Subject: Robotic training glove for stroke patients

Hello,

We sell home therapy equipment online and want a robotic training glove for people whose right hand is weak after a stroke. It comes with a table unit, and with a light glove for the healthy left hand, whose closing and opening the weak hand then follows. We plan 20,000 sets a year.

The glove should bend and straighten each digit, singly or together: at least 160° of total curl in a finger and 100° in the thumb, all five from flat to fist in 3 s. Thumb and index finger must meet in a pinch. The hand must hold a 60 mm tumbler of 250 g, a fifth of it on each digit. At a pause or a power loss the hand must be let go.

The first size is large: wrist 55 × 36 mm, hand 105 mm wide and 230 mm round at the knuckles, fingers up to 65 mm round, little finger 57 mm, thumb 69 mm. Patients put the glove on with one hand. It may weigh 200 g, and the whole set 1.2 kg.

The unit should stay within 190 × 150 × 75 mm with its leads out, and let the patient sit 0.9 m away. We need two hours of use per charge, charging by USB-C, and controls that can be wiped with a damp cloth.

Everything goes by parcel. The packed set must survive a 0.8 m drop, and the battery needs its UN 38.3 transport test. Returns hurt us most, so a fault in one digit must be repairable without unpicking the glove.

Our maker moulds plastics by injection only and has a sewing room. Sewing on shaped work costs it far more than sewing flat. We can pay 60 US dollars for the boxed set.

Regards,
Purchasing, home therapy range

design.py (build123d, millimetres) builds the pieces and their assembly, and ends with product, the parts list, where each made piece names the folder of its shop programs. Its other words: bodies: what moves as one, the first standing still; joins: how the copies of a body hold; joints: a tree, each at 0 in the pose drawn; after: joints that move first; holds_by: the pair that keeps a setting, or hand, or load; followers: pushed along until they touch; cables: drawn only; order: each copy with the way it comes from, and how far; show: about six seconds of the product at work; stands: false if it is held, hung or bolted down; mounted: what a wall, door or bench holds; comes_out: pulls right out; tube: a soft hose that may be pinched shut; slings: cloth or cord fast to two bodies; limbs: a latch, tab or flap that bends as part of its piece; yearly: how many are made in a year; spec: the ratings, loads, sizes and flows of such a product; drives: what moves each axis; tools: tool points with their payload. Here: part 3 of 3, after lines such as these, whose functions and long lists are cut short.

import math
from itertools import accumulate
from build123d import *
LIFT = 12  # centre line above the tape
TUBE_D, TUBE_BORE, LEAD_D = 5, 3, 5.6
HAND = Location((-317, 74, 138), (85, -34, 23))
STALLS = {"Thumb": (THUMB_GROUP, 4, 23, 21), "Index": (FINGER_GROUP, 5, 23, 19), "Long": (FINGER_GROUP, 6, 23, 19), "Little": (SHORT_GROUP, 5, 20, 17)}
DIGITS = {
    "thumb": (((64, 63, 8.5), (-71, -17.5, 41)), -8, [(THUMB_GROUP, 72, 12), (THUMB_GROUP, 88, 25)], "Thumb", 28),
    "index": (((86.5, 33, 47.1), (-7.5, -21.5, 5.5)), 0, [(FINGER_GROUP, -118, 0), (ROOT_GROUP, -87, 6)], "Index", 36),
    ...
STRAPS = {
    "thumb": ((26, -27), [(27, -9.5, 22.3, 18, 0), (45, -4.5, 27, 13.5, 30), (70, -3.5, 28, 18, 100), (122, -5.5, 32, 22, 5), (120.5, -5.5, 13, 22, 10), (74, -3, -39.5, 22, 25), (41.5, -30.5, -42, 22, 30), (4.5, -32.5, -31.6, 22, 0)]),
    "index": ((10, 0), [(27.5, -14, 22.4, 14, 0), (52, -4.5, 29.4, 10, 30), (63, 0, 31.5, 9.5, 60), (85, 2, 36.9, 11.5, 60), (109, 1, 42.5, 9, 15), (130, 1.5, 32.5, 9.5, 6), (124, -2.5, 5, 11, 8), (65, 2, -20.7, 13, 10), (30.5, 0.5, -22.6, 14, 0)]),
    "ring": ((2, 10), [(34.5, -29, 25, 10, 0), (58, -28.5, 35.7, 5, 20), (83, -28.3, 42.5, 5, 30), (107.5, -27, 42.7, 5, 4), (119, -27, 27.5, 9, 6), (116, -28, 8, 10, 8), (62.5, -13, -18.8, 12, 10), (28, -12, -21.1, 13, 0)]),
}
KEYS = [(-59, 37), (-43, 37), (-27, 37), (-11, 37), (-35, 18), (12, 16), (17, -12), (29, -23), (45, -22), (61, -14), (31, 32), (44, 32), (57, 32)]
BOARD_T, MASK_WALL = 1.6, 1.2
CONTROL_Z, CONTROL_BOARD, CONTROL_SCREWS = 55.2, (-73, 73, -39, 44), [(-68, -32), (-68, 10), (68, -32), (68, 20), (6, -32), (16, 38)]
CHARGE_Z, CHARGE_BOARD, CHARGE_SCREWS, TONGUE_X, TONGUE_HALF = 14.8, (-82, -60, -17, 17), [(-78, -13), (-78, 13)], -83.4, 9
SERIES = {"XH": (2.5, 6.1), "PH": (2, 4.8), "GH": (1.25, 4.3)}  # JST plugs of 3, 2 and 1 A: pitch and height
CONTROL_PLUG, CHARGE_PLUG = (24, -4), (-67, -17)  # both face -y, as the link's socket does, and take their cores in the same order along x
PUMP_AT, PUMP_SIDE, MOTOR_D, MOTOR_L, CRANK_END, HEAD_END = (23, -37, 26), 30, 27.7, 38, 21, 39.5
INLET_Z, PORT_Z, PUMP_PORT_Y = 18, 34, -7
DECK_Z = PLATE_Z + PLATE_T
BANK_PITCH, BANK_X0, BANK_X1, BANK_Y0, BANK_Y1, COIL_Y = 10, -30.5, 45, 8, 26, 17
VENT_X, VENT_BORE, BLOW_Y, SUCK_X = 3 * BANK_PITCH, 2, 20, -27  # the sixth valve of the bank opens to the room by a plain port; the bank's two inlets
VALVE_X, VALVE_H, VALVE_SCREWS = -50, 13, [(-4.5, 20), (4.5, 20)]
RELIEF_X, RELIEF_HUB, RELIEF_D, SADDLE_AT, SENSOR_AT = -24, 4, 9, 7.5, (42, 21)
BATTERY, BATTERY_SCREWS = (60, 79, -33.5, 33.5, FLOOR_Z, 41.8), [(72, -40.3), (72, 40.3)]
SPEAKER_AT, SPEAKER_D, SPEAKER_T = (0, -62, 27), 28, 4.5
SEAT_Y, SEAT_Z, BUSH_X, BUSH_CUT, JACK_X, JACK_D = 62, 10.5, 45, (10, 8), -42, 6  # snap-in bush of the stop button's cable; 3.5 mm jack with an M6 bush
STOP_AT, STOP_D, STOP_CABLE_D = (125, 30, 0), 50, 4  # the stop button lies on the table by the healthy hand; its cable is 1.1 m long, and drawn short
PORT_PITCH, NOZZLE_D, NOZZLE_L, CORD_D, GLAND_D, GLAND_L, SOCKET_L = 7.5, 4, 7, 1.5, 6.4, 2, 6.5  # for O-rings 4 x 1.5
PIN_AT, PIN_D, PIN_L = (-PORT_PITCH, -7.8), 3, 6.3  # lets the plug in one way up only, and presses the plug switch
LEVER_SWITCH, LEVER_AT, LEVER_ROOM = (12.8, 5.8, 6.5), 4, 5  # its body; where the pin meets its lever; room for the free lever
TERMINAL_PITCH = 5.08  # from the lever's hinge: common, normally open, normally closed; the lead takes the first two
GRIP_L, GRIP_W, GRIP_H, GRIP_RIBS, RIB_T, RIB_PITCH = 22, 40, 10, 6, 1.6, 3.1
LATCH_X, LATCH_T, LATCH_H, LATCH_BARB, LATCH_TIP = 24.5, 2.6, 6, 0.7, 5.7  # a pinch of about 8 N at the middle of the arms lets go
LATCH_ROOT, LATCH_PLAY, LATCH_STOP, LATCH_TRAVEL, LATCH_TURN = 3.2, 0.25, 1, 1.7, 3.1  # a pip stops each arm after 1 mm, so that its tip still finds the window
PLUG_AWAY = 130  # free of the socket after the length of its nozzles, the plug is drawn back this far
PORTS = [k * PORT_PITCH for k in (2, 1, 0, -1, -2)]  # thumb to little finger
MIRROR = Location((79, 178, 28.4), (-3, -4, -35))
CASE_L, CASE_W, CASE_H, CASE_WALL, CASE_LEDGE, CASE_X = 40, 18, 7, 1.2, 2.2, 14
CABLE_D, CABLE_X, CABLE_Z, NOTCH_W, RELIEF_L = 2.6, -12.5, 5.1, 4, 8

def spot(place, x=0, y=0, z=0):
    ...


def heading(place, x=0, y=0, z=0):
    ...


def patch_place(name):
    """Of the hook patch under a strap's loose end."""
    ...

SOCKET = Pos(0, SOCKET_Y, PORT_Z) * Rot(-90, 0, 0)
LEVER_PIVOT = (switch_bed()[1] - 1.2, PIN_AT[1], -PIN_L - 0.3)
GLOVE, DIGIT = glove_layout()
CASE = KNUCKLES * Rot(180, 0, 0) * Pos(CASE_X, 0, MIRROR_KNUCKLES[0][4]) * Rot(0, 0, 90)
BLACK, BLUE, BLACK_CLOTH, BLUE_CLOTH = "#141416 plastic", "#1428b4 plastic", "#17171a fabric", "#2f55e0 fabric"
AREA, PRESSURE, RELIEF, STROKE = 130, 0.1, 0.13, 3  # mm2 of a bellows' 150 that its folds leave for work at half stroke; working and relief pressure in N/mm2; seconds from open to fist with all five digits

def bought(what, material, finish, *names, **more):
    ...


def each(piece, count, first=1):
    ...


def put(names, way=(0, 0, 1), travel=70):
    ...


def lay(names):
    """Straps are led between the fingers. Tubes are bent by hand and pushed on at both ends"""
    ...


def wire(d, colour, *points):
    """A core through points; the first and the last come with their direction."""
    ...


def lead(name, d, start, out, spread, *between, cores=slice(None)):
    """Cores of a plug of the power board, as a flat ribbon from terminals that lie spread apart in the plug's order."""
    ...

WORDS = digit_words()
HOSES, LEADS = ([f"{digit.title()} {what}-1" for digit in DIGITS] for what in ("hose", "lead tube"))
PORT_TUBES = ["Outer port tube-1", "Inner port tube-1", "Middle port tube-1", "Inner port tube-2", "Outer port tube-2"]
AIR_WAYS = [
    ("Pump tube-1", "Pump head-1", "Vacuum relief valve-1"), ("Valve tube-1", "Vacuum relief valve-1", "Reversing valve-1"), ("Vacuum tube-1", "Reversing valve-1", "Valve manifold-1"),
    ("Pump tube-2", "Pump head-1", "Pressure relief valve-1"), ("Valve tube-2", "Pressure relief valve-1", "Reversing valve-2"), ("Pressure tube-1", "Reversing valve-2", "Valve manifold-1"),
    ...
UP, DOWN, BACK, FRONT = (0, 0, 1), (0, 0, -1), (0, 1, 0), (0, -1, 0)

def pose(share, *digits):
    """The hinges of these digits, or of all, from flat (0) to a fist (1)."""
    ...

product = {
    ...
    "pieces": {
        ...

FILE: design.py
        **bought("in-line air relief valve -70 kPa", "acetal (POM)", "blue plastic", "Vacuum relief valve", grams=2),
        **bought("pressure sensor module 5 V, -100 to 200 kPa", "PBT-GF30", BLACK, "Pressure sensor", grams=2),
        **bought("straight hose connector for tube 5 x 3", "PC", "clear", "Tube connector"),
        **{name: {"bought": f"silicone tube 5 x 3, cut as {name.lower()}", "material": "silicone", "finish": "#e4e4dc rubber", "tube": TUBE_D} for name in dict.fromkeys(way[0][:-2] for way in AIR_WAYS[:-10])},
        **{name[:-2]: {"bought": f"TPU tube 5.6 x 3, cut as {name[:-2].lower()}", "material": "TPU", "finish": BLACK, "tube": LEAD_D} for name in LEADS},
        **bought("five-way ribbon hose, TPU, 5 x 3", "TPU", BLACK, *(name[:-2] for name in HOSES), tube=TUBE_D),  # one extrusion; the webs between its tubes are left out
        **bought("lithium battery pack 7.4 V 2600 mAh, two 18650 cells, with protection board and 10k B3950 thermistor, three leads", "steel", "#2a78c8 plastic", "Battery", grams=100),
        **bought("speaker 28 mm 8 ohm 0.5 W", "steel", BLACK, "Speaker", grams=6),
        **bought("latching push button 3 A, sealed, in a table housing on 1.1 m of cable 2 x 0.34 mm2", "ABS", "red plastic", "Stop button", grams=30),
        **bought("moulded snap-in bush on the stop button's cable", "PVC", BLACK, "Button bush"),
        **bought("lever microswitch 12.8 x 5.8, 1 A", "PBT-GF30", BLACK, "Plug switch", grams=0.9),
        **bought("lever microswitch 12.8 x 5.8, 1 A", "stainless spring steel 301", "steel", "Switch lever", grams=0.1),
        **bought("panel jack 3.5 mm", "PBT-GF30", BLACK, "Mirror jack", grams=2, threads=[{"male": True, "d": JACK_D, "pitch": 0.5, "from": [0, -2.1, 0], "to": [0, 2.2, 0]}]),
        **bought("slotted ring nut M6 x 0.5", "brass C360", "nickel", "Jack nut", threads=[{"male": False, "d": JACK_D, "pitch": 0.5, "from": [0, 0, 0], "to": [0, 2, 0]}]),
        **bought("moulded jack plug 3.5 mm on 1.1 m of cable", "PVC", BLACK, "Mirror plug", grams=3),
        **bought("moulded strain relief on the mirror cable", "PVC", BLACK, "Cable relief"),
        "Board screw": {"bought": "TAPPING 2.2x6.5"}, "Socket screw": {"bought": "TAPPING 2.2x6.5"}, "Case screw": {"bought": "TAPPING 2.9x9.5"}, "Plate screw": {"bought": "TAPPING 2.2x6.5"},
        **bought("spacer sleeve 5 x 3.2 x 3", "brass C360", "nickel", "Ear spacer"),
        "Pump screw": {"bought": "ISO7045 M3x10"}, "Valve screw": {"bought": "ISO7045 M2x5"},  # both come with a locking patch on the thread
        "Washer": {"bought": "ISO7089 M3"}, "Insert": {"bought": "INSERT M3x4"},
        "O-ring": {"bought": "ORING 4x1.5"}, "Foot": {"bought": "FOOT 10x3"},
    },
    "bodies": {"frame": ["Bottom shell-1"], **dict(WORDS["bodies"]), "plug": ["Plug-1"], "switch lever": ["Switch lever-1"]},
    "joints": [
        *WORDS["joints"],
        {"name": "plug", "type": "slide", "on": "frame", "moves": "plug", "at": list(SOCKET.position), "axis": list(BACK), "range": [0, PLUG_AWAY], "comes_out": True,
         "after": {"left latch": LATCH_TURN, "right latch": LATCH_TURN}, "holds_by": ["Plug-1", "Socket front-1"]},
        {"name": "switch lever", "type": "hinge", "on": "frame", "moves": "switch lever", "at": list(spot(SOCKET, *LEVER_PIVOT)), "axis": list(heading(SOCKET, y=1)), "range": [0, 18]},
    ],
    "followers": [{"joint": "switch lever", "between": ["Switch lever-1", "Plug-1"], "toward": 1}],
    "drives": WORDS["drives"],
    "slings": [*WORDS["slings"], *([name, "frame", "plug"] for name in HOSES)],
    "limbs": [{"name": f"{side} latch", "of": "Plug-1", "box": [[s * (LATCH_X - 1) - 2.3, -LATCH_H, -6], [s * (LATCH_X - 1) + 2.3, LATCH_H, GRIP_L - LATCH_ROOT - 0.6]],
               "at": list(spot(SOCKET, s * (LATCH_X - LATCH_T / 2), 0, GRIP_L - LATCH_ROOT - 0.6)), "axis": list(heading(SOCKET, y=s)), "range": [0, LATCH_TURN]} for side, s in (("left", -1), ("right", 1))],
    "tools": [{"on": DIGIT[digit]["bands"][-1], "at": list(spot(DIGIT[digit]["places"][-1], 0, 0, -LIFT - STALLS[DIGITS[digit][3]][3])), "payload_kg": 0.05} for digit in DIGITS],  # a fifth of a full tumbler each
    "joins": [
        *WORDS["joins"],
        *([name, end, "press"] for name, *ends in AIR_WAYS for end in ends),  # stretched over a barb
        *([name, "Wrap back-1", "sew"] for name in ("Thumb palm-1", "Heel palm-1", "Thumb strap-1", "Index strap-1", "Ring strap-1")),
        ["Wrist flap-1", "Thumb palm-1", "sew"], *([name, "Thumb strap-1", "sew"] for name in each("Strap keeper", 2)),
        *([patch, f"{name.title()} strap-1", "sew"] for patch, name in zip(each("Hook patch", 3), STRAPS)),  # their hooks hold on the palm, and come off by hand
        ["Touch panel-1", "Upper shell-1", "glue"], ["Speaker-1", "Bottom shell-1", "glue"], ["Pump pad-1", "Bottom shell-1", "glue"], ["Battery pad-1", "Battery-1", "glue"], ["Pressure sensor-1", "Valve plate-1", "glue"],
        *([name, "Bottom shell-1", "glue"] for name in each("Foot", 4)), *([name, "Bottom shell-1", "press"] for name in each("Insert", 3)),  # the knurled inserts are set hot
        ["Pump sleeve-1", "Pump motor-1", "press"], ["Head sleeve-1", "Pump crankcase-1", "press"], ["Pump buffer-1", "Pump crankcase-1", "glue"], ["Plug switch-1", "Socket front-1", "glue"], ["Button bush-1", "Bottom shell-1", "snap"],
        *([name, "Control board-1", "solder"] for name in each("Touch spring", len(KEYS))),
        ["Mirror plug-1", "Mirror jack-1", "press"],  # the jack's contact springs hold it
        ["Mirror cuff-1", "Mirror cuff-2", "sew"], ["Mirror knuckle panel-1", "Mirror knuckle panel-2", "sew"], ["Mirror thumb stub-1", "Mirror cuff-1", "sew"],
        *([a, b, "sew"] for piece in ("Mirror knuckle panel", "Mirror hem") for a, b in zip(each("Mirror cuff", 2), each(piece, 2))),
        *([name, panel, "sew"] for name in each("Mirror stub", 4) for panel in each("Mirror knuckle panel", 2)),
        ["Switch patch-1", "Mirror knuckle panel-2", "sew"], ["Switch case-1", "Mirror knuckle panel-2", "glue"], ["Switch board-1", "Switch case-1", "glue"], ["Switch pad-1", "Switch case-1", "glue"],
    ],

    # Rails. USB-C 5 V 2 A -> charge board -> 8.4 V 1 A -> fuse -> battery, only while the pack's thermistor reads 2 to 45 C; a lamp on the panel shows it, with the stop button on or off.
    # Battery 7.4 V -> 3 A slow fuse -> stop button, which is the main switch and whose cable takes 0.2 V -> pump (0.7 A, ramped up) and eight coils (0.13 A each) -> regulator -> 5 V 0.2 A for logic, lamps and sensor: 1.8 A at most, on plugs of 3 A.
    # A coil pulls in for 50 ms and is then held at 4.5 V by pulsing the register's enable line at 16 kHz: 0.33 W each, which keeps the bank under 70 C.
    # The controller stops a pump that draws over 1.3 A through its shunt for half a second; the motor's own thermal cut-out stands behind that.
    # With both reversing valves on, the pump blows; with both off, it sucks. A finger valve that is on shuts its finger off. The sixth valve of the bank is the vent, and is shut only while a session runs.
    # The pause key, the stop button, a blown fuse or a flat battery drops all coils: the five fingers then stand open to the room through the vent, under pressure and under vacuum.
    # Pump: MOSFET Q1. Finger, vent, pressure and vacuum valves: MOSFETs Q2 to Q9. Speaker: voice chip. Sensor, shunt, plug switch, mirror switch: inputs of the microcontroller, by the link. Each has the lead named below.
    # Only the link crosses the seam. It is 180 long and hangs in a loop beside the motor; with the upper shell laid open at the front it needs 140.
    "cables": [
        *lead("battery", 1.4, (64, -20, BATTERY[5] - 0.4), UP, (1.7, 0, 0), (63, -8, 49), (58, 10, 48.5)),
        *lead("stop button", 1.4, (BUSH_X, SEAT_Y - 6, SEAT_Z), FRONT, (-2, 0, 0), (45, 47, 10.5), (50, 41, 20), (53, 35, 38), (53, 27, 46)),
        *lead("pump", 1.2, (PUMP_AT[0] - MOTOR_L - 2.4, PUMP_AT[1], PUMP_AT[2] + 1.2), UP, (0, -20, 0), (-22, -32, 39), (-40, -17, 45)),
        *lead("speaker", 1, (0, SPEAKER_AT[1] + SPEAKER_T, 33), BACK, (6, 0, 0), (-4, -53, 41), (-20, -46, 44), (-46, -36, 46), (-54, -14, 47)),
        *lead("charger", 1.2, (*CHARGE_PLUG, CHARGE_Z + BOARD_T + SERIES["PH"][1] / 2), FRONT, (SERIES["PH"][0], 0, 0), (-68, -26, 28), (-70, -17, 41), (-70, 4, 46)),
        *lead("valves", 1, (VALVE_X - 7.5, PUMP_PORT_Y + 22, INLET_Z + 2), (-1, 0, 0), (0, 0, 5), (-66, 22, 28), (-70, 27, 41), cores=slice(0, 2)),
        *lead("valves", 1, (VALVE_X, PUMP_PORT_Y - 25, PORT_Z + 4.5), FRONT, (-8, 0, 0), (-60, -39, 42), (-75, -24, 48), (-77, 12, 50), (-70, 23, 48), cores=slice(2, 4)),
        *lead("switches", 1, spot(SOCKET, PIN_AT[0] + LEVER_AT + TERMINAL_PITCH / 2, PIN_AT[1], -17), FRONT, (TERMINAL_PITCH, 0, 0), (-7, 40, 39), (-18, 45, 41), cores=slice(0, 2)),
        *lead("switches", 1, (JACK_X, SEAT_Y - 13, SEAT_Z), FRONT, (-5, 0, 0), (-35, 43, 12), (-26, 49, 19), (-24, 52, 35), (-24, 48, 45), cores=slice(2, 4)),
        *lead("sensor", 1, (SENSOR_AT[0], SENSOR_AT[1] + 4.3, DECK_Z + 3.5), BACK, (-2.5, 0, 0), (47, 31, 19), (45, 44, 30), (34, 53, 49), (16, 48, 48)),
        *lead("bank", 0.9, (VENT_X, COIL_Y + 7, DECK_Z + 3), BACK, (-1.2, 0, 0), (29, 36, 19), (29, 47, 32), (27, 46, 44)),
        *lead("link", 0.9, (*CONTROL_PLUG, CONTROL_Z - SERIES["PH"][1] / 2), FRONT, (SERIES["PH"][0], 0, 0), (20, -20, 52), (-5, -39, 51), (-28, -50, 45), (-33, -54, 28), (-33, -48, 15), (-32, -41, 28), (-29, -34, 47), (-15, -16, 48)),
        wire(CABLE_D, "black", ((JACK_X, SEAT_Y + 25.2, SEAT_Z), BACK), (-25, 108, 3), (30, 106, 1.5), (85, 96, 1.5), (140, 84, 1.5), (190, 86, 1.5), (208, 104, 4), (196, 125, 9),
             spot(CASE, CABLE_X, -CASE_W / 2 - RELIEF_L - 2, CABLE_Z), (spot(CASE, CABLE_X, -4, CABLE_Z), heading(CASE, y=1))),  # mirror glove
        wire(STOP_CABLE_D, "black", ((BUSH_X, SEAT_Y + 5.5, SEAT_Z), BACK), (55, 79, 5), (85, 80, 3), (112, 74, 3), ((STOP_AT[0], STOP_AT[1] + STOP_D / 2 - 0.4, 6), FRONT)),  # stop button
    ],
    "order": [
        {"put": ["Bottom shell-1"]}, put(each("Insert", 3)), put(each("Foot", 4), DOWN), put(["Button bush-1", "Stop button-1"], BACK), put("Mirror jack-1", FRONT, 12), put("Jack nut-1", BACK), put("Speaker-1"),
        put("Charge board-1"), put(each("Board screw", 2, 11)), put("Pump pad-1"),
        {"group": "pump", "steps": [{"put": ["Pump crankcase-1", "Pump motor-1", "Pump head-1"]}, put("Pump sleeve-1", (-1, 0, 0)), put("Head sleeve-1", (1, 0, 0)), put("Pump buffer-1", (1, 0, 0))]}, put("@pump"),
        put(each("Ear spacer", 3)), put(each("Washer", 3)), put(each("Pump screw", 3)),
        put("Battery-1"), put("Battery pad-1"), put("Battery plate-1"), put(each("Plate screw", 2, 5)),
        {"group": "socket", "steps": [{"put": ["Socket back-1"]}, put(each("O-ring", 5), BACK), put("Socket front-1", BACK), put(each("Socket screw", 2), BACK), put(["Plug switch-1", "Switch lever-1"], FRONT)]},
        *({"group": f"{line.lower()} line", "steps": [{"put": [f"Reversing valve-{k}"]}, put(f"Valve tube-{k}", (1, 0, 0), 10), put(f"{line} relief valve-1", (1, 0, 0), 10)]} for k, line in ((1, "Vacuum"), (2, "Pressure"))),
        {"group": "valves", "steps": [{"put": ["Valve plate-1"]}, put("Pressure sensor-1"), put("Sensor tube-1"), put(["Valve manifold-1", *each("Valve coil", 6)]), put("@vacuum line"), put("@pressure line"), put(each("Valve screw", 6), DOWN),
                                      lay(["Pressure tube-1", "Vacuum tube-1"]), put(PORT_TUBES, BACK), put("@socket", BACK)]},
        put("@valves"), put(each("Plate screw", 4)), lay(each("Pump tube", 2)), put("Power board-1"), put(each("Board screw", 4, 7)),
        {"group": "keys", "steps": [{"put": ["Control board-1"]}, put(each("Touch spring", len(KEYS)))]},
        {"group": "top", "steps": [{"put": ["Upper shell-1"]}, put("Touch panel-1"), put("Light mask-1", DOWN), put("@keys", DOWN), put(each("Board screw", 6), DOWN)]},
        put("@top"), put(each("Case screw", 4), DOWN), put("Plug-1", BACK),
        put("Wrap back-1"), *WORDS["sewing"], put(["Thumb palm-1", "Heel palm-1"], heading(HAND, z=-1)), put("Wrist flap-1", heading(HAND, -1)),
        *({"group": f"{name} strap", "steps": [{"put": [f"{name.title()} strap-1"]}, put(patch, heading(patch_place(name), z=-1), 10)]} for name, patch in zip(STRAPS, each("Hook patch", 3))),
        lay("@index strap"), lay("@ring strap"), lay("@thumb strap"), lay(each("Strap keeper", 2)), *WORDS["actuators"],
        put(each("Tube connector", 5), heading(HAND, z=1), 30), lay(LEADS), lay(HOSES),
        put("Mirror hem-2"), put("Mirror cuff-2"), put("Mirror cuff-1"), put("Mirror hem-1"), put("Mirror knuckle panel-2", heading(MIRROR, 1)), put("Mirror knuckle panel-1"), *(put(name, heading(MIRROR, 1)) for name in (*each("Mirror stub", 4), "Mirror thumb stub-1")),
        *(put(name, heading(CASE, z=1), 20) for name in ("Switch case-1", "Switch board-1", "Cable relief-1", "Switch pad-1", "Switch patch-1")), put("Mirror plug-1", BACK, 20),
    ],
    "show": [
        {"move": pose(0), "seconds": 0.8}, {"move": {**pose(0.9), **pose(0.45, "thumb")}, "seconds": 1.4}, {"move": pose(0), "seconds": 1.2},
        *({"move": {**pose(0), **pose(0.7, digit)}, "seconds": 0.5} for digit in ("little", "ring", "middle")), {"move": pose(0), "seconds": 0.4},
        {"move": pose(0.69, "index", "thumb"), "seconds": 0.8}, {"move": pose(0), "seconds": 0.6}, {"move": {j["name"]: 0 for j in WORDS["joints"]}, "seconds": 0.6},
    ],
    "stands": False,
    "mounted": ["Wrap back-1"],  # the wearer's hand holds the glove; the unit stands on its own four feet
    "spec": {
        "grams": 1050,
        "loads": [{"in": DIGIT[digit]["groups"][0], "bar": 10 * RELIEF} for digit in DIGITS],
        "volts": 7.4, "watts": 8, "run_hours": 2,
        "flows": [{"of": "air", "bar": 1, "in": list(spot(SOCKET, x, 0, -NOZZLE_L)), "out": list(spot(DIGIT[digit]["places"][-1], 2)), "bore": 1.5} for digit, x in zip(DIGITS, PORTS)],
    },
}
